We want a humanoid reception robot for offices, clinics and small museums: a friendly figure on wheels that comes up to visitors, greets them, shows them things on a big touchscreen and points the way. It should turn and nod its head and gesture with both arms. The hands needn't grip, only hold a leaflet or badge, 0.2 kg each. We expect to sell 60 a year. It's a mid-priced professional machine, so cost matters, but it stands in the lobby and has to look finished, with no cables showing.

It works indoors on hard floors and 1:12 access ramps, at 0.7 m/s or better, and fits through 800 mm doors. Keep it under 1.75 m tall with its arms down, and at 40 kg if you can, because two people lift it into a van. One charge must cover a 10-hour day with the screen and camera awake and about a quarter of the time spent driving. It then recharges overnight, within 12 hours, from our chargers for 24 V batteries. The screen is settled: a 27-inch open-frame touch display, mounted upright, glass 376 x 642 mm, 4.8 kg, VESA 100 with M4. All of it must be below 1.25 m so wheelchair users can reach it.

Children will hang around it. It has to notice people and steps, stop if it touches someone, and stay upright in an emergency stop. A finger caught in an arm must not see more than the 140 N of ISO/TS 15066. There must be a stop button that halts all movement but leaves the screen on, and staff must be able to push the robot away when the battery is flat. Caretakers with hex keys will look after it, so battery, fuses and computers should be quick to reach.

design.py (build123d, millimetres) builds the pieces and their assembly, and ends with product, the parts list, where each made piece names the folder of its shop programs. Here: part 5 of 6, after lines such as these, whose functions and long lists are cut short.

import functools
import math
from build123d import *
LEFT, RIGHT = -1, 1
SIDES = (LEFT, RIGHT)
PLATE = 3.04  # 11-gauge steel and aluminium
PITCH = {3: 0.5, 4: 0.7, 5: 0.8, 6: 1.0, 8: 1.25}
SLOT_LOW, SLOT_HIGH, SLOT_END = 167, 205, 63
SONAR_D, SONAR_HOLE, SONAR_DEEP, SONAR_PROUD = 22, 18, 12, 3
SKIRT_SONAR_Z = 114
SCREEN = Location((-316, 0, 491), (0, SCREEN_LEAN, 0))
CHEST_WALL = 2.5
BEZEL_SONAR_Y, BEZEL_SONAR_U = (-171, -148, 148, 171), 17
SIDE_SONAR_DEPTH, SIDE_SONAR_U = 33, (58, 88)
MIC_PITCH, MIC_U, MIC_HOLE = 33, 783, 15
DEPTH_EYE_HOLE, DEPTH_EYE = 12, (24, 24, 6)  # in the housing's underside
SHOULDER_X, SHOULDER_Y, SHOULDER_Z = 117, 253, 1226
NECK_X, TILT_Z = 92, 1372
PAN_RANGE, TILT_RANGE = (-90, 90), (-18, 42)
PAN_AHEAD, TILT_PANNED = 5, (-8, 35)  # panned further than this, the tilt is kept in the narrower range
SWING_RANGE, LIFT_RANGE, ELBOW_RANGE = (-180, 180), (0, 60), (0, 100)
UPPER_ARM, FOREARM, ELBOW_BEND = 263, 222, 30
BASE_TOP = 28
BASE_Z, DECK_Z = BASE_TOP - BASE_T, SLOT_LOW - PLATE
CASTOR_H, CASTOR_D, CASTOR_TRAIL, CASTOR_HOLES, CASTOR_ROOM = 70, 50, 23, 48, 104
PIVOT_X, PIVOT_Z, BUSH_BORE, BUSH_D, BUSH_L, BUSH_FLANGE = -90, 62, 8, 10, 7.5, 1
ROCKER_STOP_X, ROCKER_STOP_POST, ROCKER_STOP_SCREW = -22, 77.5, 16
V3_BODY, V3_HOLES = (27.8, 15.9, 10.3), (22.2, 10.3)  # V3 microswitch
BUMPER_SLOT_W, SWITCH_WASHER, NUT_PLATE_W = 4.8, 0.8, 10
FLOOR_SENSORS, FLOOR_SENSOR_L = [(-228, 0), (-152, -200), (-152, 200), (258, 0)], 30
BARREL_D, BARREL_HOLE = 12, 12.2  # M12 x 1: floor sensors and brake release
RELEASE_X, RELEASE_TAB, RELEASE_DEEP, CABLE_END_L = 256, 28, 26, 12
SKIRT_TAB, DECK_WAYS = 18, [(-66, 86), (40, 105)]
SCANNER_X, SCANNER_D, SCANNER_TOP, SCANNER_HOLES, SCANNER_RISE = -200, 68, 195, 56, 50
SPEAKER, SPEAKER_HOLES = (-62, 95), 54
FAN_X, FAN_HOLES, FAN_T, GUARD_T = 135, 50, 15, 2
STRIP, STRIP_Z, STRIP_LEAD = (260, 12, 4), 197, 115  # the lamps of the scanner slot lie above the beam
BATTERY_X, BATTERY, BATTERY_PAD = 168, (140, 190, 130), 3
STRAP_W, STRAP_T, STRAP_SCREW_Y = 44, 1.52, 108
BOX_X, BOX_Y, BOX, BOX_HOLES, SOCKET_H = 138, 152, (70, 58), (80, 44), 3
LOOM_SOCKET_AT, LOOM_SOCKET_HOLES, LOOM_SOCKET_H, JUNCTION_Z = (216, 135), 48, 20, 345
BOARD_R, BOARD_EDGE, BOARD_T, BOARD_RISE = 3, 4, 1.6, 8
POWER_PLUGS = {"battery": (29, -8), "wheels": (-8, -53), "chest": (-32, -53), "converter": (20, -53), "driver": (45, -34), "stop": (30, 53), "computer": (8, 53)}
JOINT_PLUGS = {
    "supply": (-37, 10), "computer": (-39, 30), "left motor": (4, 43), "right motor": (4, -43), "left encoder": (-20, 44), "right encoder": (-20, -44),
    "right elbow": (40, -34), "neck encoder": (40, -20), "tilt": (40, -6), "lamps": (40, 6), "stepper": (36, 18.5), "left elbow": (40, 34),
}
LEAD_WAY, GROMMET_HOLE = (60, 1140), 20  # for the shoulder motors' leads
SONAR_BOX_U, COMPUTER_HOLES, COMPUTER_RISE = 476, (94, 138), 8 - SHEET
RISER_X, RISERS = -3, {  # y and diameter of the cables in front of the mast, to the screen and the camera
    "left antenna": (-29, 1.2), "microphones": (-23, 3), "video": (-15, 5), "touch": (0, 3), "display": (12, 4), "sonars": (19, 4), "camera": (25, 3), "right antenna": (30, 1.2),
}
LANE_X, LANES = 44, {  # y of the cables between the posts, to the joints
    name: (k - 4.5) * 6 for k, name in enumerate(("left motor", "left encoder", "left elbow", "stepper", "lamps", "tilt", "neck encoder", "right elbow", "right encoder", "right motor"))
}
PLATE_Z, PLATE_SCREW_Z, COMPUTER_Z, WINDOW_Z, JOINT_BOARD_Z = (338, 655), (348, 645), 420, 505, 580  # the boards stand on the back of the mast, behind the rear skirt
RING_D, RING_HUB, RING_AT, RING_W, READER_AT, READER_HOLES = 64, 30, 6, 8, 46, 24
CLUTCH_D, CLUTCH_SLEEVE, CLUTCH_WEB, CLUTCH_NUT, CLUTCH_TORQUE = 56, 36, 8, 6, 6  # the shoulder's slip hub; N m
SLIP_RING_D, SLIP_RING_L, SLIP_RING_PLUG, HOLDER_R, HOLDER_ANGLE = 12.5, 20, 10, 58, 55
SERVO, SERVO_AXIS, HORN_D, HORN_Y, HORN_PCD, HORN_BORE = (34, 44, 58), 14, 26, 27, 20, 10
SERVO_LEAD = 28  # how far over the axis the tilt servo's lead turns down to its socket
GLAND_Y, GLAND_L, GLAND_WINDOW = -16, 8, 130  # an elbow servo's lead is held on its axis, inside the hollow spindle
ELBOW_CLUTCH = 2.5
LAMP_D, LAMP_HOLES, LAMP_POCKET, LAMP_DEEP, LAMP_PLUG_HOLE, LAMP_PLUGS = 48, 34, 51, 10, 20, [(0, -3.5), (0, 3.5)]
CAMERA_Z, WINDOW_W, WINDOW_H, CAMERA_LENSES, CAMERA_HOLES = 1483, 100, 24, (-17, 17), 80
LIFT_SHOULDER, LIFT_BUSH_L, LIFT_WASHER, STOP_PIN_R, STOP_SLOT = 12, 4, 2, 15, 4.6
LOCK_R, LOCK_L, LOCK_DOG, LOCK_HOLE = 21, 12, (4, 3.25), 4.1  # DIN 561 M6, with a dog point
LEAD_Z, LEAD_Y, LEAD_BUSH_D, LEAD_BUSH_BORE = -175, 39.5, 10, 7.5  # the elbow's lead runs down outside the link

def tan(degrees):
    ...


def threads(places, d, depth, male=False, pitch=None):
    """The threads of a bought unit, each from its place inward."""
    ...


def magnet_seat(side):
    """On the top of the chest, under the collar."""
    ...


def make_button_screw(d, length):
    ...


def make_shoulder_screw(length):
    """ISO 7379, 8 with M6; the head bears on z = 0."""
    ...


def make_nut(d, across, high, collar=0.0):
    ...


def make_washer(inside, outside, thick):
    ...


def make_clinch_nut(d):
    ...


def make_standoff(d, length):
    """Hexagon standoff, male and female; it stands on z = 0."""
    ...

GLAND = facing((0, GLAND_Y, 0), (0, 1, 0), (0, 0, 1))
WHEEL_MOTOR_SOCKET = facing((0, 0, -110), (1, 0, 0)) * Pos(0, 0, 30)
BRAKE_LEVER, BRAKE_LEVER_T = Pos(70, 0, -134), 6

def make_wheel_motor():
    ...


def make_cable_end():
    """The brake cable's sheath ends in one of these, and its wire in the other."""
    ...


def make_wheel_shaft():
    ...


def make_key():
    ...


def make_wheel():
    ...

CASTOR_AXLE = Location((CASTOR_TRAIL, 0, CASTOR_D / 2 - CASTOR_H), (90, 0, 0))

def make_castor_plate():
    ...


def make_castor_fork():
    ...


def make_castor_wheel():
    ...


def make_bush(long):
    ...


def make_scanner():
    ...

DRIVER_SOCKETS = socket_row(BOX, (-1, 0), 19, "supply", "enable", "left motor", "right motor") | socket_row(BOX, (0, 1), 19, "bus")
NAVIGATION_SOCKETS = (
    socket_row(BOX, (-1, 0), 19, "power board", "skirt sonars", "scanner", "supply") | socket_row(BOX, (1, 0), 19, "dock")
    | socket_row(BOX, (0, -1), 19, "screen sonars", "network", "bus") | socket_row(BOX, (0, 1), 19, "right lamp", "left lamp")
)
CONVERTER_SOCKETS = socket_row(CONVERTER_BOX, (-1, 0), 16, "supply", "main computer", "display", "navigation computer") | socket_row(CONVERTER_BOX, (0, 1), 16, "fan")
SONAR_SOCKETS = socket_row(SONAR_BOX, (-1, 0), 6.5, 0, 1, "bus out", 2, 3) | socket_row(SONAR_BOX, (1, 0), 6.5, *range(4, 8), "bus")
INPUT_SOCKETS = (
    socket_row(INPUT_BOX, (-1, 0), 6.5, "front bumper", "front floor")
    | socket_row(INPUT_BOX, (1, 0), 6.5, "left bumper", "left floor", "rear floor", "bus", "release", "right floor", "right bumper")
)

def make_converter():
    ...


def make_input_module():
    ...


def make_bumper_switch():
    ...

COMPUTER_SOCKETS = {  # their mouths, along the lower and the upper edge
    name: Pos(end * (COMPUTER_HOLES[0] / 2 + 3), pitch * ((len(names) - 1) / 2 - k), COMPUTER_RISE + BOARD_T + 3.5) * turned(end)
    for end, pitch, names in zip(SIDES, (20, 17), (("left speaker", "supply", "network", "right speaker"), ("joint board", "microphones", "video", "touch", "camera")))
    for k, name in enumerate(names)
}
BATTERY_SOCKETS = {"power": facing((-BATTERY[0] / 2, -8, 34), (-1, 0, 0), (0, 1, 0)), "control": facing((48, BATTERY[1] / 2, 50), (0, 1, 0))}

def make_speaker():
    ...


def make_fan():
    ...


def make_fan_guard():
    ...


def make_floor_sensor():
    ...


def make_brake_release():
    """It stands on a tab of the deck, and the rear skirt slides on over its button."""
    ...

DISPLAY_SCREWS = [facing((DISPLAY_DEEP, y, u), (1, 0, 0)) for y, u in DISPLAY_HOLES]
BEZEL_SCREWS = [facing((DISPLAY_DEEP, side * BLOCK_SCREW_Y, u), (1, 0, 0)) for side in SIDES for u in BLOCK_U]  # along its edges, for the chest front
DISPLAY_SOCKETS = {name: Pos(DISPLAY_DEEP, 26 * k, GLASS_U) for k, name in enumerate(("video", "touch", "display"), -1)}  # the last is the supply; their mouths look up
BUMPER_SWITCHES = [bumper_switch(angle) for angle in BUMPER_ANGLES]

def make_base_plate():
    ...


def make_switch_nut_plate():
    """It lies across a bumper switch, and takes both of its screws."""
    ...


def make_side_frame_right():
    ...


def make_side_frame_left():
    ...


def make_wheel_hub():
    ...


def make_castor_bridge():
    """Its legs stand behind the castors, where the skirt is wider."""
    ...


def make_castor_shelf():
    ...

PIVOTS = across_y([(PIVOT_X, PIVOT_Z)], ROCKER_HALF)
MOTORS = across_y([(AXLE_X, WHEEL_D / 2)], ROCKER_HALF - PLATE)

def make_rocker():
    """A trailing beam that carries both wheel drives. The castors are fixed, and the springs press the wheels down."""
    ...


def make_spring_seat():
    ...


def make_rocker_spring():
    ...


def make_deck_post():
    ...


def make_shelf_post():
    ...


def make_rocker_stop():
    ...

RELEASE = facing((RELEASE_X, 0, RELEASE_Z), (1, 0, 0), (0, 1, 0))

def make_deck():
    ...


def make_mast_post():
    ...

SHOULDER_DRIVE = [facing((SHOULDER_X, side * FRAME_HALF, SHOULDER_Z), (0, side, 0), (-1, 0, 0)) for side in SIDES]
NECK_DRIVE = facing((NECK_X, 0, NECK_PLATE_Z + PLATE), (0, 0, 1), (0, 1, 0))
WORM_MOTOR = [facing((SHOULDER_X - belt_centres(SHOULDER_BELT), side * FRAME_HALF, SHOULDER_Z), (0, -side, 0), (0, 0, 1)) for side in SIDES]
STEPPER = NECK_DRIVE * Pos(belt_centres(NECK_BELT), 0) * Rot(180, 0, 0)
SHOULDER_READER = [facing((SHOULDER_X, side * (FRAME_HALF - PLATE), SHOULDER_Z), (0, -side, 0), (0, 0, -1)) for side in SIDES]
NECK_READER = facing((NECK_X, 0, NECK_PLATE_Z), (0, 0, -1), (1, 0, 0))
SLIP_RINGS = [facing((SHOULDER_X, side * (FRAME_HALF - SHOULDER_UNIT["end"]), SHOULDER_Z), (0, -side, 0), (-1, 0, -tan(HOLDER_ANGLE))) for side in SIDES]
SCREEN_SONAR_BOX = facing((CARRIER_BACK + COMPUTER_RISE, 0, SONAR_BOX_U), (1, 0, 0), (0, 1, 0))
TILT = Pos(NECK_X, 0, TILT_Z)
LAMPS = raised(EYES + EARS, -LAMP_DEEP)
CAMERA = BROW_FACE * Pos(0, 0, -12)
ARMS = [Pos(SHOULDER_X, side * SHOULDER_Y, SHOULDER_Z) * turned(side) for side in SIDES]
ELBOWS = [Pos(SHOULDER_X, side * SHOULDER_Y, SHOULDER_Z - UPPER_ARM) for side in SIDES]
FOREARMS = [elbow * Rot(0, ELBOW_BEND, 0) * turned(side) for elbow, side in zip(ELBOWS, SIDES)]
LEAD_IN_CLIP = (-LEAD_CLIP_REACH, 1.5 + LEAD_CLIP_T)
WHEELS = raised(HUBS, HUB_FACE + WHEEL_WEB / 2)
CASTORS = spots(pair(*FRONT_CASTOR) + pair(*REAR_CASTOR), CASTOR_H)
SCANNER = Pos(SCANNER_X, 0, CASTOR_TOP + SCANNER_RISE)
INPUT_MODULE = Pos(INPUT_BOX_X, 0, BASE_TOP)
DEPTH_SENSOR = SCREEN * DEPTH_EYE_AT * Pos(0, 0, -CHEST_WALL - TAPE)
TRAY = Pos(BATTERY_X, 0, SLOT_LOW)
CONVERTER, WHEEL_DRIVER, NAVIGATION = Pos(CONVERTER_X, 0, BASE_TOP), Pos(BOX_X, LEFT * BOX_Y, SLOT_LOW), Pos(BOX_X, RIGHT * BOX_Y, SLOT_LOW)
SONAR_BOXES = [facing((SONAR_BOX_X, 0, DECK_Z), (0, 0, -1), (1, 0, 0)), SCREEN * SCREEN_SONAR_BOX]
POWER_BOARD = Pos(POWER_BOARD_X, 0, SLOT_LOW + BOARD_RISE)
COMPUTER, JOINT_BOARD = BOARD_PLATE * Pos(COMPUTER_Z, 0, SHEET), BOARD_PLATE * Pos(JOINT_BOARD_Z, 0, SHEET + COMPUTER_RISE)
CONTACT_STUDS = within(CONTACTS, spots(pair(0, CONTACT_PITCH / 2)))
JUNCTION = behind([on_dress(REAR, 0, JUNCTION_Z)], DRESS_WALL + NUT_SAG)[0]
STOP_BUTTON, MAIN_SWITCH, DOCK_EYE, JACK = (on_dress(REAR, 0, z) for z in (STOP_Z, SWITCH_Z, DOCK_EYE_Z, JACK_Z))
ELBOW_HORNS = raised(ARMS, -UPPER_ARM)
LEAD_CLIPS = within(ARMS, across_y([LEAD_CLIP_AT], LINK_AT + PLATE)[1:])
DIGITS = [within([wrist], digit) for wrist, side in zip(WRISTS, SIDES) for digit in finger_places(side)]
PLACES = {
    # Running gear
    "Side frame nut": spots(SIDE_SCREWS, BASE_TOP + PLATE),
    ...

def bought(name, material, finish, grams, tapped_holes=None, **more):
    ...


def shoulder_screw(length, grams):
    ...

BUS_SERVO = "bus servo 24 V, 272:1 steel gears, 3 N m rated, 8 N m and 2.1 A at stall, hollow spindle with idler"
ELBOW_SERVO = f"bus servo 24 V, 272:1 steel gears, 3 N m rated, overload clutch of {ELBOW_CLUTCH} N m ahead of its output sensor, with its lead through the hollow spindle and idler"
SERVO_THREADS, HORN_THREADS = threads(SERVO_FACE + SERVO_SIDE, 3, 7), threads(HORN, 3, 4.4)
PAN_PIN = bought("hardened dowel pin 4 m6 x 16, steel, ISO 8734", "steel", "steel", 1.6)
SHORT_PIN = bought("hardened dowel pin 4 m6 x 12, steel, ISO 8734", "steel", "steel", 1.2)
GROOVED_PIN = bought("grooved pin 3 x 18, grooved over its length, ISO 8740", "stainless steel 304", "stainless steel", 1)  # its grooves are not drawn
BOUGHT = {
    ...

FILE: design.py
    "Display": bought("27-inch open-frame touch display, 12 V 22 W, HDMI and USB touch, VESA 100 and six edge holes", "glass", "#77787b plastic", 4800, threads(DISPLAY_SCREWS + BEZEL_SCREWS, 4, 10)),
    "Main computer": bought("single-board computer 12 V 8 W with radio and audio amplifier", "FR4", "green", 170),
    "Microphone bar": bought("USB array of four microphones, 5 V, with rubber boots", "rubber", "black rubber", 14),
    "Antenna": bought("self-adhesive antenna for wireless LAN and 4G", "FR4", "black", 3),
    "Camera": bought("USB stereo camera with infrared lamp, 5 V 2 W", "FR4", "black", 14),
    "Crown washer": bought("rubber washer 4.3 x 10, 2 thick when free", "rubber", "black rubber", 0.15),
    "Tilt servo": bought(BUS_SERVO, "aluminium", "black anodised aluminium", 150, SERVO_THREADS),
    "Tilt servo horn": bought(BUS_SERVO, "steel", "steel", 30, HORN_THREADS),
    "Elbow servo": bought(ELBOW_SERVO, "aluminium", "black anodised aluminium", 150, SERVO_THREADS),
    "Elbow servo horn": bought(ELBOW_SERVO, "steel", "steel", 30, HORN_THREADS),
    "Lead bush": bought("nylon cable bush 7.5 / 10 x 7, with a flange and rounded mouths", "PA6", "black plastic", 0.3),
    "Lead clip": bought("nylon cable clamp for a 3 mm lead, with a 4.4 hole", "PA6", "black plastic", 0.5),
    "Lock screw": bought(f"hexagon set screw with dog point DIN 561 M6 x {LOCK_L}", "steel", "blackened steel", 4.5, threads([Pos()], 6, LOCK_L - LOCK_DOG[1], True)),
    "Friction washer": bought("friction washer 8.4 x 24 x 1, brake lining", "phenolic laminate", "brown", 0.8),
    "Lift bush": bought("sintered bronze flange bearing 8 / 10 x 4", "phosphor bronze", "bronze", 1.5),
    "Lift washer": bought("hardened washer 8.2 x 16 x 2", "steel", "steel", 2.3),
    "Disc spring": bought("five disc springs DIN 2093 A 16 in series, sold as a stack, 6.25 high when free, 1000 N as fitted", "spring steel", "blackened steel", 5.3),
    "Lift screw": shoulder_screw(LIFT_SHOULDER, 12),
    "Stop pin": SHORT_PIN,
    "Core dowel": SHORT_PIN,
    "Pan stop pin": PAN_PIN,
    "Pan dog pin": PAN_PIN,
    "Finger pin": GROOVED_PIN,
    "Thumb pin": GROOVED_PIN,
    "Knuckle pin": bought("knurled pin 3 x 80", "stainless steel 304", "stainless steel", 4.4),  # its knurl is not drawn
}


# ---------------------------------------------------------------- How it goes together

X, Y, Z = Vector(1, 0, 0), Vector(0, 1, 0), Vector(0, 0, 1)

def xyz(vector):
    return [round(v, 4) + 0.0 for v in vector]


def copies(name, share=0, of=1):
    """The copies of a piece, or one of several equal shares of them."""
    count = len(PLACES.get(name, [None])) // of
    return [f"{name}-{share * count + k + 1}" for k in range(count)]


def all_of(names, share=0, of=1):
    return [copy for name in names for copy in copies(name, share, of)]


def put(what, way=None, travel=100):
    """A step with one or several pieces or groups, from one direction."""
    step = {"put": what if isinstance(what, list) else [what] if what[0] == "@" else copies(what)}
    return {**step, "from": xyz(way), "travel": travel} if way else step


def fit(name, share=0, of=1, travel=40):
    """Steps that put copies in against the z of their places."""
    ways = {}
    for copy in copies(name, share, of):
        ways.setdefault(tuple(xyz(Plane(PLACES[name][int(copy.rpartition("-")[2]) - 1]).z_dir)), []).append(copy)
    return [put(together, Vector(way), travel) for way, together in ways.items()]


def group(name, *steps):
    return {"group": name, "steps": flat(steps)}


def flat(steps):
    return [step for item in steps for step in (flat(item) if isinstance(item, (list, tuple)) else [item])]


def castor_steps(end):
    return fit("Castor nut", end, 2), [put(all_of(["Castor plate", "Castor fork", "Castor wheel"], 2 * end + k, 4), -Z) for k in (0, 1)], fit("Castor screw", end, 2, 80)


def running_gear_steps():
    """The motors go up their slots into the rocker, the side frames onto its pivots, and the wheels on last."""
    steps = [put("Rocker"), fit("Spring seat", 0, 2), fit("Seat screw", 0, 2)]
    for k, side in enumerate(SIDES):
        one = lambda name: copies(name, k, 2)
        steps += [{"put": one("Wheel motor") + one("Wheel motor shaft"), "path": [xyz(-Y * side * (PLATE + 0.5)), [0, 0, -100]]}, fit("Gearbox screw", k, 2), put(one("Hub key"), X)]
    steps.append(fit("Brake cable end"))
    for k, (side, name) in enumerate(zip(SIDES, NAMES)):
        steps += [
            group(f"{name} side frame", put(f"Side frame {name}"), fit("Side frame nut", k, 2), fit("Deck nut", k, 2), put(copies("Pivot bush", k, 2), -Y * side, 50)),
            put(f"@{name} side frame", Y * side), fit("Pivot screw", k, 2), fit("Pivot nut", k, 2),
            *(fit(part, k, 2, 50) for part in ("Wheel hub", "Hub washer", "Hub lock washer", "Hub screw", "Wheel", "Wheel screw")),
        ]
    return group("running gear", steps), put("@running gear", Z, 160), fit("Side frame screw")


def belt_drive_steps(name, k, of, motor_screws):
    """Each bearing is pressed by its own tight ring, one into the housing and one onto the shaft; then the two slide together.
    The belt goes over the pinion's open end, and the large pulley into the belt."""
    out, one, label = Plane(PLACES[f"{name} housing"][k]).z_dir, lambda part: copies(f"{name} {part}", k, of), f"{name.lower()} cartridge {k + 1}"
    bearings = [put(all_of([f"{name} bearing outer", f"{name} bearing inner"], 2 * k + n, 2 * of), -out, travel) for n, travel in enumerate((30, 130))]
    if name == "Neck":
        reader, pin, stops, wheel, last = 2, fit("Pan dog pin"), fit("Pan stop pin"), one("pulley"), []
    else:
        reader, pin, stops, wheel = k, fit("Flange dowel", k, of), [], one("pulley") + copies("Slip hub", k, of)
        slip_ring = group(f"slip ring {k + 1}", put(copies("Slip ring holder", k, of)), put(all_of(["Slip ring stator", "Slip ring rotor"], k, of), out, 50))
        last = [fit("Shoulder dog screw", k, of), slip_ring, put(f"@slip ring {k + 1}", -out, 60), fit("Holder screw", k, of)]
    return (
        group(label, put(one("housing")), stops, bearings[0], group(label + " shaft", put(one("shaft")), pin, bearings[1]), put(f"@{label} shaft", out, 130), put(one("circlip"), -out, 60)),
        put("@" + label, out, 80), fit(f"{name} housing screw", k, of), put(one("encoder ring"), -out, 60), fit("Encoder reader", reader, 3), fit("Reader screw", reader, 3),
        put(one("motor") + one("motor shaft"), out, 60), fit(motor_screws, k, of), put(one("pinion"), -out, 50), fit(f"{name} pinion screw", k, of),
        put(one("belt"), -out, 50), put(wheel, -out, 50), fit(f"{name} pulley screw", k, of), last,
    )


def hand_steps(k):
    """Each digit is pinned together, and then to the palm."""
    steps = [put("Palm " + ("left", "right")[k])]
    for n in range(5 * k, 5 * k + 5):
        down = [-Plane(place).z_dir for place in DIGITS[n]]
        steps += [group(
            f"digit {n + 1}", put(copies("First phalanx", n, 10)), put(copies("Second phalanx", n, 10), down[1], 30), fit("Finger pin", 2 * n, 20),
            put(copies("Fingertip", n, 10), down[2], 30), fit("Finger pin", 2 * n + 1, 20),
        ), put(f"@digit {n + 1}", down[0], 100)]
    return group(f"hand {k + 1}", steps, fit("Knuckle pin", k, 2, 100), fit("Thumb pin", k, 2))


def arm_steps(k):
    one, arm, fore = lambda name: copies(name, k, 2), Plane(ARMS[k]), Plane(FOREARMS[k])
    both = lambda name, way, travel=70: [put([copy], way * side, travel) for copy, side in zip(one(name), SIDES)]
    screws = lambda *names: [fit(name, k, 2) for name in names]
    forearm_steps = group(
        f"forearm {k + 1}", put(one("Elbow servo") + one("Elbow servo horn")), both("Forearm link", fore.x_dir), screws("Forearm link screw"),
        hand_steps(k), put(f"@hand {k + 1}", -fore.z_dir), screws("Tang screw"),
        put(one("Forearm cover outer"), fore.y_dir), put(one("Forearm cover inner"), -fore.y_dir), screws("Forearm cover screw", "Tie screw", "Horn spacer"),
    )
    links = [group(f"link {2 * k + n + 1}", put([copy]), put(copies("Lift bush", 2 * k + n, 4), arm.x_dir * side)) for n, (copy, side) in enumerate(zip(one("Shoulder link"), SIDES))]
    pivots = [  # springs and washer are threaded onto their screw, which is tightened home on its shoulder
        (group(f"lift pivot {n + 1}", put(copies("Lift screw", n, 4)), *(put(copies(name, n, 4), -arm.x_dir * side) for name in ("Disc spring", "Lift washer"))), put(f"@lift pivot {n + 1}", arm.x_dir * side))
        for n, side in enumerate(SIDES, 2 * k)
    ]
    locks = [{"put": [copy], "path": [xyz(arm.x_dir * -side * (LOCK_L + 1)), [0, 0, 50]]} for copy, side in zip(one("Lock screw"), SIDES)]
    return group(
        f"arm {k + 1}", put(one("Arm core")), screws("Core dowel"), links, put(f"@link {2 * k + 1}", -arm.x_dir),
        group(f"knuckle {k + 1}", put(one("Knuckle")), screws("Stop pin", "Friction washer")), put(f"@knuckle {k + 1}", arm.x_dir), put(f"@link {2 * k + 2}", arm.x_dir), fit("Core screw", 2 * k, 4), pivots, locks,
        forearm_steps, put(f"@forearm {k + 1}", -Z), both("Elbow link", arm.y_dir), fit("Core screw", 2 * k + 1, 4), screws("Horn screw", "Lead bush", "Lead clip", "Lead clip screw"),
        [put([copy], arm.y_dir * side + Z, 160) for copy, side in zip(one("Upper arm cover"), SIDES)], screws("Arm cover screw"), both("Arm band", arm.x_dir),
        put(one("Shoulder cowl"), -arm.y_dir), screws("Cowl screw"),
    ), put(f"@arm {k + 1}", arm.y_dir, 150), fit("Knuckle screw", k, 2, 130), put(one("Shoulder cap"), arm.y_dir), screws("Cap screw")


def order():
    glass = Plane(SCREEN).x_dir
    return flat([
        put("Base plate"), fit("Hem peg"),
        fit("Speaker", travel=60), fit("Speaker screw"), put("Converter", Z), fit("Converter screw"), put("Fan", Z), put("Fan guard", Z), fit("Fan screw"), fit("Rocker stop"), fit("Stop foot screw"),
        put("Floor sensor", -Z, 50), fit("Floor sensor nut"), fit("Bumper switch"), fit("Switch nut plate"), fit("Bumper switch washer"), fit("Bumper switch screw"), put("Input module", Z), fit("Input module screw"),
        running_gear_steps(), fit("Rocker stop screw", travel=70), fit("Rocker spring"),
        group("front castors", put("Castor bridge"), castor_steps(0), fit("Scanner standoff"), put("Laser scanner", Z), fit("Scanner screw", travel=90)),
        put("@front castors", Z, 120), fit("Bridge screw", travel=60),
        fit("Shelf post"), fit("Shelf screw", 0, 2), group("rear castors", put("Castor shelf"), castor_steps(1)), put("@rear castors", Z, 120), fit("Shelf screw", 1, 2),
        fit("Deck post"), fit("Post screw", 0, 2),
        group(
            "deck", put("Deck"), fit("Strap nut"), fit("Skirt nut"), fit("Spring seat", 1, 2), fit("Seat screw", 1, 2), fit("Sonar controller", 0, 2), fit("Controller screw", 0, 2),
            fit("Brake release", travel=70), fit("Release nut"), fit("Ceiling post"), fit("Ceiling post screw"), fit("Mast post"), fit("Mast screw", 0, 2),
        ),
        put("@deck", Z, 120), fit("Post screw", 1, 2), put("Slot nut", Z, 950), fit("Mast gusset", 0, 2, 960), fit("Mast gusset", 1, 2, 960), fit("Gusset screw"), fit("Deck screw"),
        put("Cable comb", -X), fit("Comb screw"), group("slot wall", put("Slot wall"), fit("Slot lamp")), put("@slot wall", Z), fit("Slot wall screw", travel=60),
        fit("Board standoff"), put("Power board", Z), fit("Board screw"), put("Loom socket", Z), fit("Loom socket screw"),
        put("Wheel driver", Z), put("Navigation computer", Z), fit("Case screw", travel=60), put("Battery tray", Z), put("Battery", Z, 150),
        group("strap", put("Battery strap"), put("Battery pad", -Z)), put("@strap", Z, 160), fit("Strap screw", travel=150),
        group("chest frame", put("Chest frame"), fit("Waist nut"), fit("Grommet"), *(belt_drive_steps("Shoulder", k, 2, "Shoulder motor screw") for k in (0, 1))),
        put("@chest frame", Z), fit("Mast screw", 1, 2),
        group("boards", put("Board plate"), put("Computer standoff", -X), put("Main computer", X), put("Joint board", X), fit("Computer screw")), put("@boards", X), fit("Board plate screw"),
        group("neck drive", put("Neck plate"), fit("Neck plate nut"), belt_drive_steps("Neck", 0, 1, "Neck motor screw")), put("@neck drive", Z), fit("Neck plate screw"),
        group("spine", put("Back spine"), fit("Spine insert")), put("@spine", X, 150), fit("Spine screw"),
        group(
            "apron", put("Apron"), group("front hem", put("Front hem ring"), put("Hem mount", -Z), fit("Hem washer"), fit("Hem ring screw")), put("@front hem", X, 300), fit("Skirt sonar"),
            [put([copy], Y * -side, 30) for copy, side in zip(copies("Apron lip"), SIDES)],
        ),
        put("@apron", -X, 320), fit("Hem screw"),  # now the bumper switches are set
        group(
            "front skirt", put("Front skirt"), put("Slot ceiling", X, 300),
            *((group(f"{name} flange", put(copies("Front seam flange", k, 2)), fit("Seam peg", k, 2)), put(f"@{name} flange", X)) for k, name in enumerate(NAMES)),
        ),
        put("@front skirt", -X, 360), fit("Ceiling screw"), fit("Waist screw"),
        group(
            "screen", put("Chest front"), put("Microphone bar", glass), put("Antenna", glass), put("Depth sensor", -Plane(DEPTH_SENSOR).z_dir, 30), fit("Chest sonar"),
            [put([copy], Y * -side, 30) for name in ("Cover block", "Seam tongue") for k, side in enumerate(SIDES) for copy in copies(name, k, 2)],
            put("Display", -glass), fit("Bezel washer"), fit("Bezel screw"),
            group("carrier", put("Screen carrier"), fit("Lug nut"), put("Stay stud", -X), put("Controller standoff", -glass), fit("Sonar controller", 1, 2), fit("Controller screw", 1, 2)),
            put("@carrier", glass), fit("Display screw"), put("Screen rear cover", glass), fit("Rear cover screw"), fit("Screen stay"),
        ),
        put("@screen", -X, 300), fit("Lug screw", travel=90), fit("Keeper"), fit("Stay screw", travel=70),
        *((group(f"{name} back", put(f"Back cover {name}"), put(copies("Cover magnet", k, 2), Plane(magnet_seat(SIDES[k])).z_dir)), put(f"@{name} back", Y * SIDES[k], 220)) for k, name in enumerate(NAMES)),
        fit("Boss ring"), fit("Back cover screw"), fit("Seam screw"), group("collar", put("Collar"), [put([copy], -Plane(place).z_dir) for copy, place in zip(copies("Collar magnet"), PLACES["Collar magnet"])]), put("@collar", Z),
        group("yoke", put("Neck yoke"), fit("Sleeve nut")), put("@yoke", Z), fit("Yoke screw", travel=60), put(["Tilt servo-1", "Tilt servo horn-1"], Z), fit("Tilt servo screw"),
        [(group(f"cheek {k + 1}", put(copies("Head cheek", k, 2)), fit("Cheek nut", k, 2)), put(f"@cheek {k + 1}", Y * SIDES[k])) for k in (0, 1)],
        fit("Cheek screw"), put("Neck sleeve", Z, 150), fit("Sleeve screw", travel=140),
        group(
            "lower head", put("Head lower"), fit("Lamp board"), fit("Lamp screw"), put("Visor", Z, 160), *(fit(name) for name in ("Eye lens", "Pupil", "Ear rim", "Ear lens")),
            group("head plate", put("Head plate"), fit("Crown nut")), put("@head plate", Z), fit("Head post screw", travel=80), fit("Crown standoff"), fit("Crown washer"),
        ),
        put("@lower head", Z, 150), fit("Head plate screw", travel=70),
        group("upper head", put("Head upper"), put("Camera", X, 320), fit("Camera screw"), put("Camera window", -X)), put("@upper head", Z, 120), fit("Crown screw", travel=60),
        arm_steps(0), arm_steps(1),
        group(  # last on and first off, by two screws and one plug: behind it lie battery, computers and boards
            "rear skirt", put("Rear skirt"), put("Rear hem ring", -X, 300),
            *((group(f"{name} rib", put(f"Hip rib {name}"), put(copies("Hip magnet", k, 2), -X)), put(f"@{name} rib", -X, 160)) for k, name in enumerate(NAMES)),
            put("Rear seam flange", -X),
            *(fit(name, travel=60) for name in ("Stop button", "Main switch", "Panel nut", "Dock receiver", "Charging jack", "Jack nut")), put("Junction block", -X),
            *(put([copy], Plane(stud).z_dir, 40) for name in ("Contact sleeve", "Contact spacer") for copy, stud in zip(copies(name), CONTACT_STUDS)),
            *(fit(name) for name in ("Charging contact", "Contact screw", "Contact washer", "Ring terminal", "Contact lock washer", "Contact nut")),
        ),
        put("@rear skirt", X, 320), fit("Skirt screw"),
    ])


def joins():
    pairs = lambda a, b, how: [[p, q, how] for k, q in enumerate(copies(b)) for p in copies(a, k, len(copies(b)))]
    glued = [
        ("Front hem ring", "Apron"), ("Rear hem ring", "Rear skirt"), ("Slot ceiling", "Front skirt"), ("Hip rib left", "Rear skirt"), ("Hip rib right", "Rear skirt"),
        ("Front seam flange", "Front skirt"), ("Rear seam flange", "Rear skirt"), ("Seam peg", "Front seam flange"),
        ("Dock receiver", "Rear skirt"), ("Cover block", "Chest front"), ("Collar magnet", "Collar"), ("Eye lens", "Head lower"),
        ("Ear rim", "Head lower"), ("Ear lens", "Ear rim"), ("Seam tongue", "Chest front"), ("Friction washer", "Knuckle"), ("Slip ring stator", "Slip ring holder"),
        ("Shoulder encoder ring", "Shoulder shaft"), ("Neck encoder ring", "Neck shaft"),
        # these are stuck with adhesive film
        ("Battery pad", "Battery strap"), ("Junction block", "Rear skirt"), ("Slot lamp", "Slot wall"), ("Microphone bar", "Chest front"), ("Antenna", "Chest front"),
        ("Apron lip", "Apron"), ("Depth sensor", "Chest front"), ("Visor", "Head lower"), ("Pupil", "Eye lens"), ("Camera window", "Head upper"), ("Arm band", "Upper arm cover"),
    ]
    pressed = [
        ("Strap nut", "Deck"), ("Skirt nut", "Deck"), ("Hem peg", "Base plate"), ("Waist nut", "Chest frame"), ("Neck plate nut", "Neck plate"), ("Lug nut", "Screen carrier"),
        ("Stay stud", "Screen carrier"), ("Computer standoff", "Board plate"), ("Controller standoff", "Screen carrier"), ("Sleeve nut", "Neck yoke"), ("Cheek nut", "Head cheek"), ("Crown nut", "Head plate"),
        ("Stop pin", "Knuckle"), ("Lift bush", "Shoulder link"), ("Core dowel", "Arm core"), ("Flange dowel", "Shoulder shaft"), ("Slip ring rotor", "Shoulder shaft"),
        ("Pan stop pin", "Neck housing"), ("Pan dog pin", "Neck shaft"), ("Finger pin", "Second phalanx"),
        ("Spine insert", "Back spine"),  # melted in
    ]
    snapped = [("Skirt sonar", "Apron"), ("Chest sonar", "Chest front"), ("Head upper", "Head lower")]
    drawn = [("Hip magnet", "Keeper"), ("Collar magnet", "Cover magnet")]
    halves = [  # half of the copies go into each of two pieces
        ("Castor nut", "Castor bridge", "Castor shelf", "press"), ("Hip magnet", "Hip rib left", "Hip rib right", "glue"), ("Cover magnet", "Back cover left", "Back cover right", "glue"),
        *((name, "Side frame left", "Side frame right", "press") for name in ("Pivot bush", "Side frame nut", "Deck nut")),
    ]
    pins = []
    for n in range(10):
        k, first = n // 5, f"First phalanx-{n + 1}"
        root = f"{'Thumb' if n % 5 == 4 else 'Knuckle'} pin-{k + 1}"
        pins += [[root, first], [f"Finger pin-{2 * n + 1}", first], [f"Finger pin-{2 * n + 2}", f"Fingertip-{n + 1}"]]
        pins += [[root, f"Palm {('left', 'right')[k]}-1"]] * (n % 5 > 2)
    found = [join for how, names in (("glue", glued), ("press", pressed), ("snap", snapped), ("magnet", drawn)) for a, b in names for join in pairs(a, b, how)]
    found += [[copy, f"{host}-1", how] for name, *hosts, how in halves for k, host in enumerate(hosts) for copy in copies(name, k, 2)]
    found += [[copy, f"Elbow link-{2 * k + 2}", "press"] for k in (0, 1) for copy in copies("Lead bush", k, 2)]
    for name in ("Shoulder", "Neck"):  # one ring of each bearing is tight; the other slides in, with retaining compound
        for ring, seat, hows in (("outer", "housing", ("press", "glue")), ("inner", "shaft", ("glue", "press"))):
            found += [[a, b, hows[k % 2]] for k, (a, b, _) in enumerate(pairs(f"{name} bearing {ring}", f"{name} {seat}", None))]
    return found + [[*pin, "press"] for pin in pins]  # the hands are passive: the pins' grooves fix each finger in its curl


# ---------------------------------------------------------------- How it moves

NAMES = ("left", "right")
CORNERS = [f"{end} {side}" for end in ("front", "rear") for side in NAMES]
TURNS_WITH_SHAFT = ("shaft", "bearing inner", "circlip", "encoder ring", "pulley", "pulley screw")
TURNS_WITH_MOTOR = ("motor shaft", "pinion", "pinion screw")
ROCKER_RANGE = (-4.9, 5.3)  # the wheels rise 11 and drop 12
LOCK_FREE = 4 * 360  # four turns draw a lock screw's point out of its link


def bodies():
    found = {
        "chassis": ["Base plate-1"],
        "rocker": ["Rocker-1", *all_of(["Pivot screw", "Pivot nut", "Wheel motor", "Gearbox screw", "Brake cable end"]), *all_of(["Spring seat", "Seat screw"], 0, 2)],
        "neck": all_of([*(f"Neck {part}" for part in TURNS_WITH_SHAFT), "Pan dog pin", "Neck yoke", "Yoke screw", "Tilt servo", "Tilt servo screw", "Neck sleeve", "Sleeve nut", "Sleeve screw"]),
        "neck motor": all_of(f"Neck {part}" for part in TURNS_WITH_MOTOR),
        "head": all_of([
            "Tilt servo horn", "Head cheek", "Cheek nut", "Cheek screw", "Head plate", "Head plate screw", "Head lower", "Head post screw", "Lamp board", "Lamp screw", "Visor", "Eye lens",
            "Pupil", "Ear rim", "Ear lens", "Crown nut", "Crown standoff", "Crown washer", "Head upper", "Crown screw", "Camera", "Camera screw", "Camera window",
        ]),
    }
    for k, corner in enumerate(CORNERS):
        found |= {f"{corner} fork": copies("Castor fork", k, 4), f"{corner} castor": copies("Castor wheel", k, 4)}
    for k, side in enumerate(NAMES):
        found |= {
            f"{side} wheel": all_of(["Wheel motor shaft", "Hub key", "Wheel hub", "Hub washer", "Hub lock washer", "Hub screw", "Wheel", "Wheel screw"], k, 2),
            f"{side} shoulder motor": all_of((f"Shoulder {part}" for part in TURNS_WITH_MOTOR), k, 2),
            f"{side} shoulder": all_of([
                *(f"Shoulder {part}" for part in TURNS_WITH_SHAFT), "Slip hub", "Shoulder dog screw", "Slip ring rotor", "Flange dowel", "Shoulder cowl", "Cowl screw", "Knuckle",
                "Knuckle screw", "Shoulder cap", "Cap screw", "Stop pin", "Friction washer", "Lift screw", "Disc spring", "Lift washer",
            ], k, 2),
            f"{side} upper arm": all_of([
                "Shoulder link", "Lift bush", "Arm core", "Core screw", "Core dowel", "Elbow link", "Upper arm cover", "Arm cover screw", "Arm band", "Elbow servo horn", "Horn spacer", "Horn screw",
                "Lead bush", "Lead clip", "Lead clip screw",
            ], k, 2),
            **{f"{side} lock {n}": [copy] for n, copy in enumerate(copies("Lock screw", k, 2), 1)},
            f"{side} forearm": [f"Palm {side}-1", *all_of([
                "Elbow servo", "Forearm link", "Forearm link screw", "Forearm cover inner", "Forearm cover outer", "Forearm cover screw", "Tie screw", "Tang screw",
                "First phalanx", "Second phalanx", "Fingertip", "Finger pin", "Thumb pin", "Knuckle pin",
            ], k, 2)],
        }
    return found


def hinge(name, on, moves, place, axis, travel=None, **more):
    return {"name": name, "type": "hinge", "on": on, "moves": moves, "at": xyz(place.position), "axis": xyz(axis), **({"range": list(travel)} if travel else {}), **more}


def tilt_range(pan):
    """The controller's limits: turned aside, the head would meet the collar and the shoulders."""
    return TILT_RANGE if abs(pan) <= PAN_AHEAD else TILT_PANNED


def joints():
    found = [
        hinge("rocker", "chassis", "rocker", PIVOTS[0], Y, ROCKER_RANGE),  # the wheels drop only where the floor falls away
        hinge("head pan", "chassis", "neck", NECK_DRIVE, Z, PAN_RANGE),  # pins stop it 3 degrees past each end
        hinge("neck motor", "chassis", "neck motor", STEPPER, Z),
        hinge("head tilt", "neck", "head", TILT, Y, tilt_range(0)),
    ]
    for corner, castor in zip(CORNERS, CASTORS):
        found += [
            hinge(f"{corner} swivel", "chassis", f"{corner} fork", castor, Z),
            hinge(f"{corner} castor", f"{corner} fork", f"{corner} castor", castor * CASTOR_AXLE, Y),
        ]
    for k, side in enumerate(NAMES):
        locks = {f"{side} lock {n + 1}": 2 * k + n for n in (0, 1)}  # in use the lift is locked at 0: only a fitter frees it, with the cap off
        for name, n in locks.items():
            place = PLACES["Lock screw"][n]
            held = {"type": "screw", "pitch": PITCH[6], "comes_out": True, "holds_by": [f"Lock screw-{n + 1}", f"Knuckle-{k + 1}"]}
            found.append(hinge(name, f"{side} shoulder", name, place, Plane(place).z_dir, (0, 2 * LOCK_FREE), **held))
        lift = {"after": dict.fromkeys(locks, LOCK_FREE), "holds_by": [f"Friction washer-{2 * k + 1}", f"Shoulder link-{2 * k + 1}"]}
        found += [
            hinge(f"{side} wheel", "rocker", f"{side} wheel", WHEELS[k], Y),
            hinge(f"{side} shoulder swing", "chassis", f"{side} shoulder", SHOULDER_DRIVE[k], Y, SWING_RANGE),
            hinge(f"{side} shoulder motor", "chassis", f"{side} shoulder motor", WORM_MOTOR[k], Y),
            hinge(f"{side} shoulder lift", f"{side} shoulder", f"{side} upper arm", ARMS[k], X * SIDES[k], LIFT_RANGE, **lift),
            hinge(f"{side} elbow", f"{side} upper arm", f"{side} forearm", ELBOWS[k], Y, [angle - ELBOW_BEND for angle in ELBOW_RANGE]),
        ]
    return found


def drives():
    """Wheels 0.19 N m x 30 x 0.8, each held by its brake with 2.4 N m; shoulders up to the slip hub's setting, of the worm's 3 N m x 3 x 0.95; pan 0.4 N m x 4 at standstill;
    elbows up to their clutches."""
    found = [
        {"joint": "head pan", "by": ["Neck motor-1", "Neck motor shaft-1"], "rated": 1.2, "peak": 1.5, "speed": 60, "brake": False},
        {"joint": "head tilt", "by": ["Tilt servo-1", "Tilt servo horn-1"], "rated": 3, "peak": 8, "speed": 45, "brake": False},
    ]
    for n, side in enumerate(NAMES, 1):
        found += [
            {"joint": f"{side} wheel", "by": [f"Wheel motor-{n}", f"Wheel motor shaft-{n}"], "rated": 4.6, "peak": 10, "speed": 600, "brake": True},
            {"joint": f"{side} shoulder swing", "by": [f"Shoulder motor-{n}", f"Shoulder motor shaft-{n}"], "rated": CLUTCH_TORQUE, "peak": CLUTCH_TORQUE, "speed": 60, "brake": False},
            {"joint": f"{side} elbow", "by": [f"Elbow servo-{n}", f"Elbow servo horn-{n}"], "rated": ELBOW_CLUTCH, "peak": ELBOW_CLUTCH, "speed": 60, "brake": False},
        ]
    return found


# ---------------------------------------------------------------- Cables
#
# Rails, with every motor at its peak
#   battery, 24 V (29 V charged), 34 A of its 40 A: the main switch works its switch input; it feeds the power board
#   drives, behind two 40 A stop relays in series, precharged, clamped at 33 V:
#     wheels, 20 A fuse, XT60: wheel driver, 2 x 8.3 A and two brakes, 17 A
#     chest, 15 A fuse, XT30: joint board, 2 x 2.4 + 3 x 2.1 + 1.2 + 0.3 = 12.6 A; a 2.5 A fuse for each servo's lead
#   converter, 5 A fuse, 3 A; it gives 12 V, 8 A: navigation computer (scanner, sonar controllers, input module, depth sensor, slot lamps), fan, main computer and display
#   stop loop, 1 A fuse: the button's two contacts, one for each relay's coil; the wheel driver's logic
#   12 V, 1 A, and 5 V: step-down converters on the joint board; head lamps, encoders
#   ground: tied to the deck at one screw of the power board
# Loads and inputs
#   wheel motors, brakes, Hall sensors and encoders: wheel driver, one cable each; it hangs on the navigation computer's CAN, and is enabled from the stop contact while both relays conduct
#   shoulder motors: two H-bridges; neck stepper: stepper module; three read heads: SSI; all on the joint board
#   elbow and tilt servos: RS-485 bus with 24 V, the elbows' through slip rings; four lamp boards: one switched 12 V line
#   sonars: a screened lead each to one of two controllers, on the navigation computer's CAN
#   four floor sensors, the apron's three bumper switches and the brake release's contact: a lead each to the input module; it and the depth sensor are chained on that CAN
#   scanner, dock receiver with its range sensor, slot lamps, and the relays' read-back, precharge, reset and run lines: navigation computer
#   camera, microphones, antennas, the display's video and its touch panel (USB), speakers and joint board: main computer; Ethernet joins the two computers
#   the rear skirt's fittings: junction block, and one loom with a service loop; charging contacts and jack go on to the battery's charge port
# Stop: the button drops both relays and the brakes close; the navigation computer does the same by its run line. Each relay has its own latch, so with one welded
#   the other stays out. Power returns only on a fresh reset pulse, which the board refuses while the link between the relays is live.
# A drop ahead, a lost floor, a touch on the apron, an arm pushed aside or a broken sensor lead stops the wheels. They stay off while the brake release is latched; it needs no power.
# The plugs at the cables' ends, and the line plugs inside each shoulder ball, are not drawn


def cable(d, finish, *corners, bend=3.5):
    """A cable through corners, each rounded to a radius of so many diameters. A name among them is the body that carries what follows."""
    body, way, through = "chassis", [], []
    for corner in corners:
        if isinstance(corner, str):
            body = corner
        else:
            way.append((body, Vector(corner)))
    runs = [(b - a).normalized() for (_, a), (_, b) in zip(way, way[1:])]
    for (body, point), before, after in zip(way, runs[:1] + runs, runs + runs[-1:]):
        lead = bend * d * tan(before.get_angle(after) / 2)
        through += [[body, xyz(point - before * lead), xyz(before)]] * (lead > 0.1) + [[body, xyz(point + after * lead), xyz(after)]]
    return {"d": d, "finish": finish, "through": through}


def at(place, *points):
    return [(place * Pos(*point)).position for point in points]


def level(point, z):
    return Vector(point.X, point.Y, z)


def leave(socket, free, z=None):
    """Out of a socket, and then straight up or down to a height."""
    mouth, bend = at(socket, (0, 0, SOCKET_H), (0, 0, SOCKET_H + free))
    return [mouth, bend] + ([level(bend, z)] if z else [])


def tail(place, deep, free):
    """From the back of a panel fitting straight inward."""
    return at(place, (0, 0, -deep), (0, 0, -deep - free))


def from_power_board(name, z):
    (foot,) = at(POWER_BOARD, (*POWER_PLUGS[name], BOARD_T))
    return [foot, level(foot, z)]


def from_joint_board(name, free):
    return at(JOINT_BOARD, (*JOINT_PLUGS[name], BOARD_T), (*JOINT_PLUGS[name], BOARD_T + free))


def to_navigation(name, free, z=None):
    return leave(NAVIGATION * NAVIGATION_SOCKETS[name], free, z)[::-1]


def to_computer(name, z):
    (mouth,) = at(COMPUTER * COMPUTER_SOCKETS[name], (0, 0, 0))
    return [level(mouth, z), mouth]


def deck_way(x, y, low, high):
    return [(x, y, low), (x, y, high)]


BLACK, RED, GREY = "black rubber", "red rubber", "grey rubber"
DUCT, SONAR_DUCT = 51, 59.5  # the cables run down behind the display at these depths
OVER_BATTERY = SLOT_LOW + BATTERY[2] + 13


def supply_cables():
    driver = lambda name, free, z=None: leave(WHEEL_DRIVER * DRIVER_SOCKETS[name], free, z)
    converter = lambda name, z=None: leave(CONVERTER * CONVERTER_SOCKETS[name], 15, z)
    battery, (x, y) = TRAY * Pos(0, 0, STRAP_T) * BATTERY_SOCKETS["power"], POWER_PLUGS["battery"]
    found = [
        *(cable(4.5, finish, *leave(battery * Pos(side * 5.5, 0), 85), *at(POWER_BOARD, (x + 30, y + side * 5.5, 7), (x, y + side * 5.5, 7))) for side, finish in zip(SIDES, (RED, BLACK))),
        cable(6, BLACK, *from_power_board("wheels", 265), (30, -170, 265), *driver("supply", 24, 265)[::-1]),
        cable(3, GREY, *from_power_board("driver", 250), (20, -150, 250), *driver("enable", 12, 250)[::-1]),
        cable(6, BLACK, *from_power_board("chest", 312), (0, -20, 312), (102, -20, 312), *from_joint_board("supply", 32)[::-1]),
        cable(4, BLACK, *from_power_board("converter", 225), *deck_way(-60, -82, 225, 100), *converter("supply", 100)[::-1]),
        cable(3, GREY, *from_power_board("computer", 256), (-20, 132, 256), *to_navigation("power board", 12, 256)),
        cable(3, GREY, *driver("bus", 12, OVER_BATTERY), *to_navigation("bus", 12, OVER_BATTERY)),
        cable(4, BLACK, *converter("navigation computer", 100), *deck_way(-72, 86, 100, 222), (-60, 120, 222), (20, 160, 222), *to_navigation("supply", 18, 222)),
        cable(4, BLACK, *converter("main computer", 112), *deck_way(-70, -74, 112, 292), (0, -10, 292), *to_computer("supply", 292)),
        cable(4, GREY, *to_navigation("network", 15, OVER_BATTERY)[::-1], *to_computer("network", OVER_BATTERY)),
        cable(2.5, BLACK, *converter("fan"), (-14, 52, 44), (-4, 12, 31), (FAN_X - 45, 12, 31), (FAN_X - 30, 12, 34)),
        cable(4, BLACK, *converter("display", 112), *deck_way(-72, 72, 112, 340), (RISER_X, RISERS["display"][0], 430), *down_the_screen("display")),
    ]
    for side, name, over in zip(SIDES, NAMES, (22, 23)):  # a loop over the rocker lets each lead follow it
        socket, way = leave(MOTORS[side > 0] * WHEEL_MOTOR_SOCKET, 31), deck_way(DECK_WAYS[1][0], side * DECK_WAYS[1][1], 141, 250 + 12 * (side > 0))
        found.append(cable(6, BLACK, "rocker", *socket, "chassis", level(socket[1], 141), *way, *[(80, 75, 262)] * (side > 0), *driver(f"{name} motor", over, way[1][2])[::-1]))
        found.append(cable(2.5, BLACK, *deck_way(SPEAKER[0], side * (SPEAKER[1] - 2), BASE_TOP + 30, 325), (73, side * 72, 325), *to_computer(f"{name} speaker", 325)))
    return found


def base_sensor_cables():
    box = lambda name, free, z=None: leave(SONAR_BOXES[0] * SONAR_SOCKETS[name], free, z)
    lamps, sonars = [tail(place * Pos(STRIP_LEAD, 0), 0, 20) for place in PLACES["Slot lamp"]], [tail(place, SONAR_DEEP, 20) for place in PLACES["Skirt sonar"]]
    ways = [
        [(-110, -60, 140), *box(7, 10, 140)[::-1]], [(-140, -50, 157), *box(3, 17)[::-1]], box(2, 20, SKIRT_SONAR_Z)[::-1],
        box(1, 20, SKIRT_SONAR_Z)[::-1], [(-140, 50, 157), *box(0, 17)[::-1]], [(-110, 60, 140), *box(4, 10, 140)[::-1]],
    ]
    return [
        *(cable(2, GREY, *sonar, *way) for sonar, way in zip(sonars, ways)),
        cable(4, GREY, *box("bus", 22, 128), *deck_way(-57, 72, 128, 244), (0, 140, 244), *to_navigation("skirt sonars", 15, 244)),
        cable(4, GREY, (SCANNER_X + SCANNER_D / 2, 0, 135), (-125, 0, 135), (-68, 55, 135), *deck_way(-60, 84, 135, 233), (10, 152, 233), *to_navigation("scanner", 18, 233)),
        cable(2.5, BLACK, *lamps[0], (90, -198, STRIP_Z), (90, -190, 282), (90, 150, 282), *to_navigation("left lamp", 12, 235)),
        cable(2.5, BLACK, *lamps[1], *to_navigation("right lamp", 16)),
    ]


def safety_cables():
    """They lie on the base plate, clear of the castors and under the rocker."""
    box, floor, low = lambda name, free, z=None: leave(INPUT_MODULE * INPUT_SOCKETS[name], free, z)[::-1], BASE_TOP + 2, BASE_Z + FLOOR_SENSOR_L
    sensors = [deck_way(x, y, low, low + 10) for x, y in FLOOR_SENSORS]
    switches = [at(place, (0, -V3_BODY[1] / 2, 5), (0, -V3_BODY[1] / 2 - 10, 5)) for place in BUMPER_SWITCHES]
    forward = lambda side: [(FAN_X + 45, side * 42, floor), (FAN_X - 38, side * 42, floor), (FAN_X - 58, side * 17, floor), (-2, side * 17, floor), (-20, side * 56, floor), (-104, side * 56, floor)]
    ends, (x, y, z) = [at(place, (0, 0, -BRAKE_LEVER_T), (0, 0, CABLE_END_L)) for place in PLACES["Brake cable end"]], PLACES["Brake cable end"][0].position
    found = [
        cable(2.5, BLACK, *sensors[0], *box("front floor", 14, low + 10)),
        cable(2.5, BLACK, *switches[1], *box("front bumper", 10)),
        cable(2.5, BLACK, *sensors[3], (220, -14, low + 10), *forward(LEFT), (-112, -22, 34), *box("rear floor", 20)),
        cable(2.5, BLACK, *at(RELEASE, (BARREL_D / 2, 0, -18), (22, 0, -18)), (165, 22, 90), (165, 22, 58), (192, 22, 50), *forward(RIGHT), (-112, 22, 34), *box("release", 20)),
        cable(2.5, GREY, *leave(SONAR_BOXES[0] * SONAR_SOCKETS["bus out"], 10), (-133, -12, 135), *box("bus", 14, 70)),
        # the brake release draws the two levers together
        cable(4, BLACK, *tail(RELEASE, RELEASE_DEEP, 45), (185, -110, 105), "rocker", (x, -110, z), ends[0][1], bend=10),
        cable(1.5, "steel", "rocker", ends[0][0], ends[1][0]),
    ]
    for side, name, sensor, switch in zip(SIDES, NAMES, sensors[1:3], switches[::2]):
        found.append(cable(2.5, BLACK, *sensor, (-118, side * 200, low + 10), (-118, side * 100, 46), *box(f"{name} floor", 25)))
        found.append(cable(2.5, BLACK, *switch, (-114, side * 195, 33), (-128, side * 70, 34), *box(f"{name} bumper", 14)))
    return found


def skirt_cables():
    """The rear skirt's fittings are wired on the bench. Its loom is long enough to stand the skirt beside the robot."""
    to_block = lambda x, z: at(JUNCTION, (x, 45, z), (x, 12, z))
    socket = Pos(*LOOM_SOCKET_AT, SLOT_LOW)
    control = leave(TRAY * Pos(0, 0, STRAP_T) * BATTERY_SOCKETS["control"], 15, SLOT_LOW + 9)
    found = [
        cable(4, GREY, *tail(STOP_BUTTON, 42, 20), (170, 0, 600), *at(JUNCTION, (0, -60, 8), (0, -12, 8))),
        cable(3, GREY, *tail(MAIN_SWITCH, 32, 12), (248, 0, 280), *to_block(0, 13)),
        cable(2, GREY, *tail(DOCK_EYE, 16, 9), (258, 7, 240), *to_block(5, 11)),
        cable(3, RED, *tail(JACK, 13, 15), *to_block(-4, 9)),
        cable(9, BLACK, *at(JUNCTION, (0, 0, 16), (0, 0, 52)), (185, -95, 330), (120, -80, 330), (120, 60, 330), *at(socket, (0, 0, 135), (0, 0, LOOM_SOCKET_H))),
        cable(4, RED, *control, *at(socket, (0, -7, 9))),
        cable(2.5, GREY, *at(socket, (-12, 7, 19)), *to_navigation("dock", 28)),
        cable(4, GREY, *at(socket, (6, 7, 9), (6, 22, 9), (-6, 22, 110)), (20, 125, 277), *from_power_board("stop", 277)[::-1]),
    ]
    for terminal, y, x in zip(PLACES["Ring terminal"], (-22, -17, 22), (-12, -8, 12)):
        found.append(cable(2.5, RED, *at(terminal, (0, 12, 0.4), (0, 16, 1.5)), (279, y, 128 + abs(y) / 2), (272, y, 165), (266, y, 260), *to_block(x, 4)))
    return found


def down_the_screen(name):
    """Up its riser, over the waist's rim, and down behind the display into its socket."""
    y, mouth = RISERS[name][0], DISPLAY_SOCKETS[name].position
    return [(RISER_X, y, 1128), *at(SCREEN, (DUCT + 4, y, 692), (DUCT, mouth.Y, 560), (DUCT, mouth.Y, mouth.Z))]


def down_the_mast(name, z=WINDOW_Z):
    """Down its riser, and back through the board plate."""
    return [(RISER_X, RISERS[name][0], z), *to_computer(name, z)]

def screen_cables():
    box, y = lambda name, free: leave(SCREEN * SCREEN_SONAR_BOX * SONAR_SOCKETS[name], free), RISERS["sonars"][0]
    found = [
        cable(5, BLACK, *down_the_mast("video")[::-1], *down_the_screen("video")),
        cable(3, GREY, *down_the_mast("touch")[::-1], *down_the_screen("touch")),
        cable(2, GREY, *tail(DEPTH_SENSOR, DEPTH_EYE[2], 14), *at(SCREEN, (DUCT, 0, 21), (DUCT, -80.5, 260)), *box("bus out", 57.5)[::-1]),
        cable(3, GREY, *at(SCREEN, (CHEST_WALL + BOARD_T, -55, MIC_U), (30, -55, MIC_U)), (RISER_X, RISERS["microphones"][0], 1175), *down_the_mast("microphones")),
        cable(4, GREY, *box("bus", 16), *at(SCREEN, (SONAR_DUCT, 39, 560), (SONAR_DUCT, y, 690)), (RISER_X, y, 1124), (RISER_X, y, 440), (RISER_X, 85, 350), *to_navigation("screen sonars", 15, OVER_BATTERY + 10)),
    ]
    for k, (side, name) in enumerate(zip(SIDES, NAMES)):
        y = RISERS[f"{name} antenna"][0]
        found.append(cable(
            1.2, GREY, *at(SCREEN, (CHEST_WALL + 1, side * 100, 720), (40, side * 100, 720)), (RISER_X, y, 1150), (RISER_X, y, WINDOW_Z + 12), (92, y, WINDOW_Z + 12),
            *at(COMPUTER, (35, -side * 58, 22), (35, -side * 58, COMPUTER_RISE + BOARD_T)),
        ))
        starts = [[(SONAR_DEEP, side * y, BEZEL_SONAR_U), (SONAR_DUCT, side * y, BEZEL_SONAR_U)] for y in BEZEL_SONAR_Y[2:]]
        starts += [[(SIDE_SONAR_DEPTH + SONAR_HOLE / 2, side * 189, u), (SONAR_DUCT, side * 189, u)] for u in SIDE_SONAR_U]
        for n, start in enumerate(starts):
            found.append(cable(2, GREY, *at(SCREEN, *start, (SONAR_DUCT, side * (73 + 5 * n), 200)), *box(4 * k + n, 50 + 5 * n)[::-1]))
    return found


def up_the_mast(name, z):
    """From its socket on the joint board over the plate, and up its lane."""
    foot, bend = from_joint_board(name, 16 + (40 - JOINT_PLUGS[name][0]) / 4)
    return [foot, bend, level(bend, PLATE_Z[1] + 12), (LANE_X, LANES[name], PLATE_Z[1] + 45), (LANE_X, LANES[name], z)]


def joint_cables():
    up_the_neck = lambda y: [(NECK_X, y, 1205), (NECK_X, y, 1290), "neck", (NECK_X, y, 1300), (NECK_X, y, 1322), (NECK_X - 28, y, 1322)]
    over_the_servo = lambda y: [(NECK_X - 28, y, 1385), "head", (50, y, 1425), (50, y, 1462)]
    lamp = lambda k, plug, free: tail(LAMPS[k] * Pos(*LAMP_PLUGS[plug]), 0, free)
    (lead_x, lead_z), camera_y = LEAD_WAY, RISERS["camera"][0]
    found = [
        cable(3, GREY, *from_joint_board("computer", 14), (84, -24, WINDOW_Z + 8), *to_computer("joint board", WINDOW_Z - 18)),
        cable(3, GREY, *up_the_mast("stepper", 1135), (NECK_X + 45, 70, 1165), (162, 85, 1240), (162, 85, 1305), (NECK_X + 30, 112, 1305), *at(STEPPER, (40, 0, -32), (27, 0, -32))),
        cable(3, GREY, *up_the_mast("neck encoder", 1150), (NECK_X + READER_AT, 0, 1195), *at(NECK_READER, (READER_AT, 0, 11))),
        cable(3, GREY, *up_the_mast("tilt", 1165), *up_the_neck(0), *at(TILT, (-28, 0, SERVO_LEAD)), *leave(TILT * Pos(0, 0, SERVO_AXIS), SERVO_LEAD - SERVO_AXIS - SOCKET_H)[::-1]),
        cable(3, BLACK, *up_the_mast("lamps", 1165), *up_the_neck(-4), *over_the_servo(-4), (0, -20, 1462), (-40, -35, 1410), *lamp(0, 0, 22)[::-1]),
        cable(3, BLACK, *down_the_mast("camera")[::-1], (RISER_X, camera_y, 1180), *up_the_neck(4), *over_the_servo(4)[:-1], (50, 4, CAMERA_Z), *at(CAMERA, (4, 0, -BOARD_T))),
        cable(3, BLACK, "head", *lamp(0, 1, 16), *lamp(1, 0, 16)[::-1]),
        cable(3, BLACK, "head", *lamp(1, 1, 22), (-20, 80, 1420), (140, 80, 1460), *lamp(3, 0, 22)[::-1]),
        cable(3, BLACK, "head", *lamp(3, 1, 16), *lamp(2, 1, 16)[::-1]),
    ]
    for k, (side, name) in enumerate(zip(SIDES, NAMES)):
        clip = at(LEAD_CLIPS[k], *((LEAD_IN_CLIP[0], along, LEAD_IN_CLIP[1]) for along in (-8, 8)))
        found += [
            cable(3, BLACK, *up_the_mast(f"{name} motor", lead_z), (lead_x, side * 100, lead_z), (lead_x, side * 160, lead_z), at(WORM_MOTOR[k], (lead_z - SHOULDER_Z, 0, -20))[0] + X * 19),
            cable(3, GREY, *up_the_mast(f"{name} encoder", 1155), (SHOULDER_X, side * 100, 1155), *at(SHOULDER_READER[k], (READER_AT + 25, 0, 6), (READER_AT + 6, 0, 6))),
            cable(3, GREY, *up_the_mast(f"{name} elbow", 1175), *at(SLIP_RINGS[k], (0, 0, SLIP_RING_L + 20), (0, 0, SLIP_RING_L + 1))),
            cable(  # it is clipped to the link and enters along the elbow's axis, so that a bend only twists it
                3, GREY, f"{name} shoulder", *at(SLIP_RINGS[k], (0, 0, -SLIP_RING_PLUG)), *at(ARMS[k], (0, -22, 0), (0, -12, -30)),
                f"{name} upper arm", *at(ARMS[k], (0, 0, -85), (0, 0, LEAD_Z + 1), (0, LEAD_Y, LEAD_Z + 1), (0, LEAD_Y, LEAD_Z - 14)), *clip,
                *at(ELBOW_HORNS[k], (0, LEAD_Y, 14), (0, LEAD_Y, -1), (0, HORN_Y, -1)), f"{name} forearm", *at(FOREARMS[k] * GLAND, (0, 0, GLAND_L)),
            ),
        ]
    return found


def cables():
    return supply_cables() + base_sensor_cables() + safety_cables() + skirt_cables() + screen_cables() + joint_cables()


if __name__ == "__main__":
    assembly = Compound(children=[
        Pos(0, 0, BASE_Z) * make_base_plate(),  # Base plate-1
        Location() * make_side_frame_left(),  # Side frame left-1
        Location() * make_side_frame_right(),  # Side frame right-1
        *[place * make_clinch_nut(5) for place in PLACES["Side frame nut"]],  # Side frame nut
        *[place * make_clinch_nut(5) for place in PLACES["Deck nut"]],  # Deck nut
        *[place * make_button_screw(5, 10) for place in PLACES["Side frame screw"]],  # Side frame screw
        *[place * make_wheel_motor() for place in PLACES["Wheel motor"]],  # Wheel motor
        *[place * make_wheel_shaft() for place in PLACES["Wheel motor shaft"]],  # Wheel motor shaft
        *[place * make_button_screw(5, 12) for place in PLACES["Gearbox screw"]],  # Gearbox screw
        *[place * make_cable_end() for place in PLACES["Brake cable end"]],  # Brake cable end
        *[place * make_key() for place in PLACES["Hub key"]],  # Hub key
        *[place * make_wheel_hub() for place in PLACES["Wheel hub"]],  # Wheel hub
        *[place * make_washer(5.3, 20, 1.5) for place in PLACES["Hub washer"]],  # Hub washer
        *[place * make_washer(5.4, 9, 1.8) for place in PLACES["Hub lock washer"]],  # Hub lock washer
        *[place * make_button_screw(5, 16) for place in PLACES["Hub screw"]],  # Hub screw
        *[place * make_wheel() for place in PLACES["Wheel"]],  # Wheel
        *[place * make_button_screw(5, 12) for place in PLACES["Wheel screw"]],  # Wheel screw
        Location() * make_castor_bridge(),  # Castor bridge-1
        *[place * make_button_screw(4, 8) for place in PLACES["Bridge screw"]],  # Bridge screw
        *[place * make_castor_plate() for place in PLACES["Castor plate"]],  # Castor plate
        *[place * make_castor_fork() for place in PLACES["Castor fork"]],  # Castor fork
        *[place * make_castor_wheel() for place in PLACES["Castor wheel"]],  # Castor wheel
        *[place * make_button_screw(6, 10) for place in PLACES["Castor screw"]],  # Castor screw
        *[place * make_clinch_nut(6) for place in PLACES["Castor nut"]],  # Castor nut
        Pos(0, 0, CASTOR_H) * make_castor_shelf(),  # Castor shelf-1
        *[place * make_shelf_post() for place in PLACES["Shelf post"]],  # Shelf post
        *[place * make_button_screw(5, 12) for place in PLACES["Shelf screw"]],  # Shelf screw
        Location() * make_rocker(),  # Rocker-1
        *[place * make_bush(BUSH_L) for place in PLACES["Pivot bush"]],  # Pivot bush
        *[place * make_shoulder_screw(10) for place in PLACES["Pivot screw"]],  # Pivot screw
        *[place * make_nut(6, 10, 5.2, 1.8) for place in PLACES["Pivot nut"]],  # Pivot nut
        *[place * make_rocker_stop() for place in PLACES["Rocker stop"]],  # Rocker stop
        *[place * make_button_screw(6, 12) for place in PLACES["Stop foot screw"]],  # Stop foot screw
        *[place * make_shoulder_screw(ROCKER_STOP_SCREW) for place in PLACES["Rocker stop screw"]],  # Rocker stop screw
        *[place * make_spring_seat() for place in PLACES["Spring seat"]],  # Spring seat
        *[place * make_button_screw(3, 16) for place in PLACES["Seat screw"]],  # Seat screw
        *[place * make_rocker_spring() for place in PLACES["Rocker spring"]],  # Rocker spring
        *[place * make_deck_post() for place in PLACES["Deck post"]],  # Deck post
        *[place * make_button_screw(5, 12) for place in PLACES["Post screw"]],  # Post screw
        *[place * make_speaker() for place in PLACES["Speaker"]],  # Speaker
        *[place * make_button_screw(3, 6) for place in PLACES["Speaker screw"]],  # Speaker screw
        CONVERTER * make_converter(),  # Converter-1
        *[place * make_button_screw(3, 6) for place in PLACES["Converter screw"]],  # Converter screw
        Pos(FAN_X, 0, BASE_TOP) * make_fan(),  # Fan-1
        Pos(FAN_X, 0, BASE_TOP + FAN_T) * make_fan_guard(),  # Fan guard-1
        *[place * make_button_screw(3, 20) for place in PLACES["Fan screw"]],  # Fan screw
        *[place * make_floor_sensor() for place in PLACES["Floor sensor"]],  # Floor sensor
        *[place * make_nut(BARREL_D, 17, 4) for place in PLACES["Floor sensor nut"]],  # Floor sensor nut
        *[place * make_bumper_switch() for place in PLACES["Bumper switch"]],  # Bumper switch
        *[place * make_switch_nut_plate() for place in PLACES["Switch nut plate"]],  # Switch nut plate
        *[place * make_washer(3.2, 9, SWITCH_WASHER) for place in PLACES["Bumper switch washer"]],  # Bumper switch washer
        *[place * make_button_screw(3, 20) for place in PLACES["Bumper switch screw"]],  # Bumper switch screw
        INPUT_MODULE * make_input_module(),  # Input module-1
        *[place * make_button_screw(3, 6) for place in PLACES["Input module screw"]],  # Input module screw
        *[place * make_standoff(3, SCANNER_RISE) for place in PLACES["Scanner standoff"]],  # Scanner standoff
        SCANNER * make_scanner(),  # Laser scanner-1
        *[place * make_button_screw(3, 8) for place in PLACES["Scanner screw"]],  # Scanner screw
        Pos(0, 0, DECK_Z) * make_deck(),  # Deck-1
        *[place * make_brake_release() for place in PLACES["Brake release"]],  # Brake release
        *[place * make_nut(BARREL_D, 17, 4) for place in PLACES["Release nut"]],  # Release nut
        *[place * make_mast_post() for place in PLACES["Mast post"]],  # Mast post
        *[place * make_button_screw(5, 16) for place in PLACES["Mast screw"]],  # Mast screw
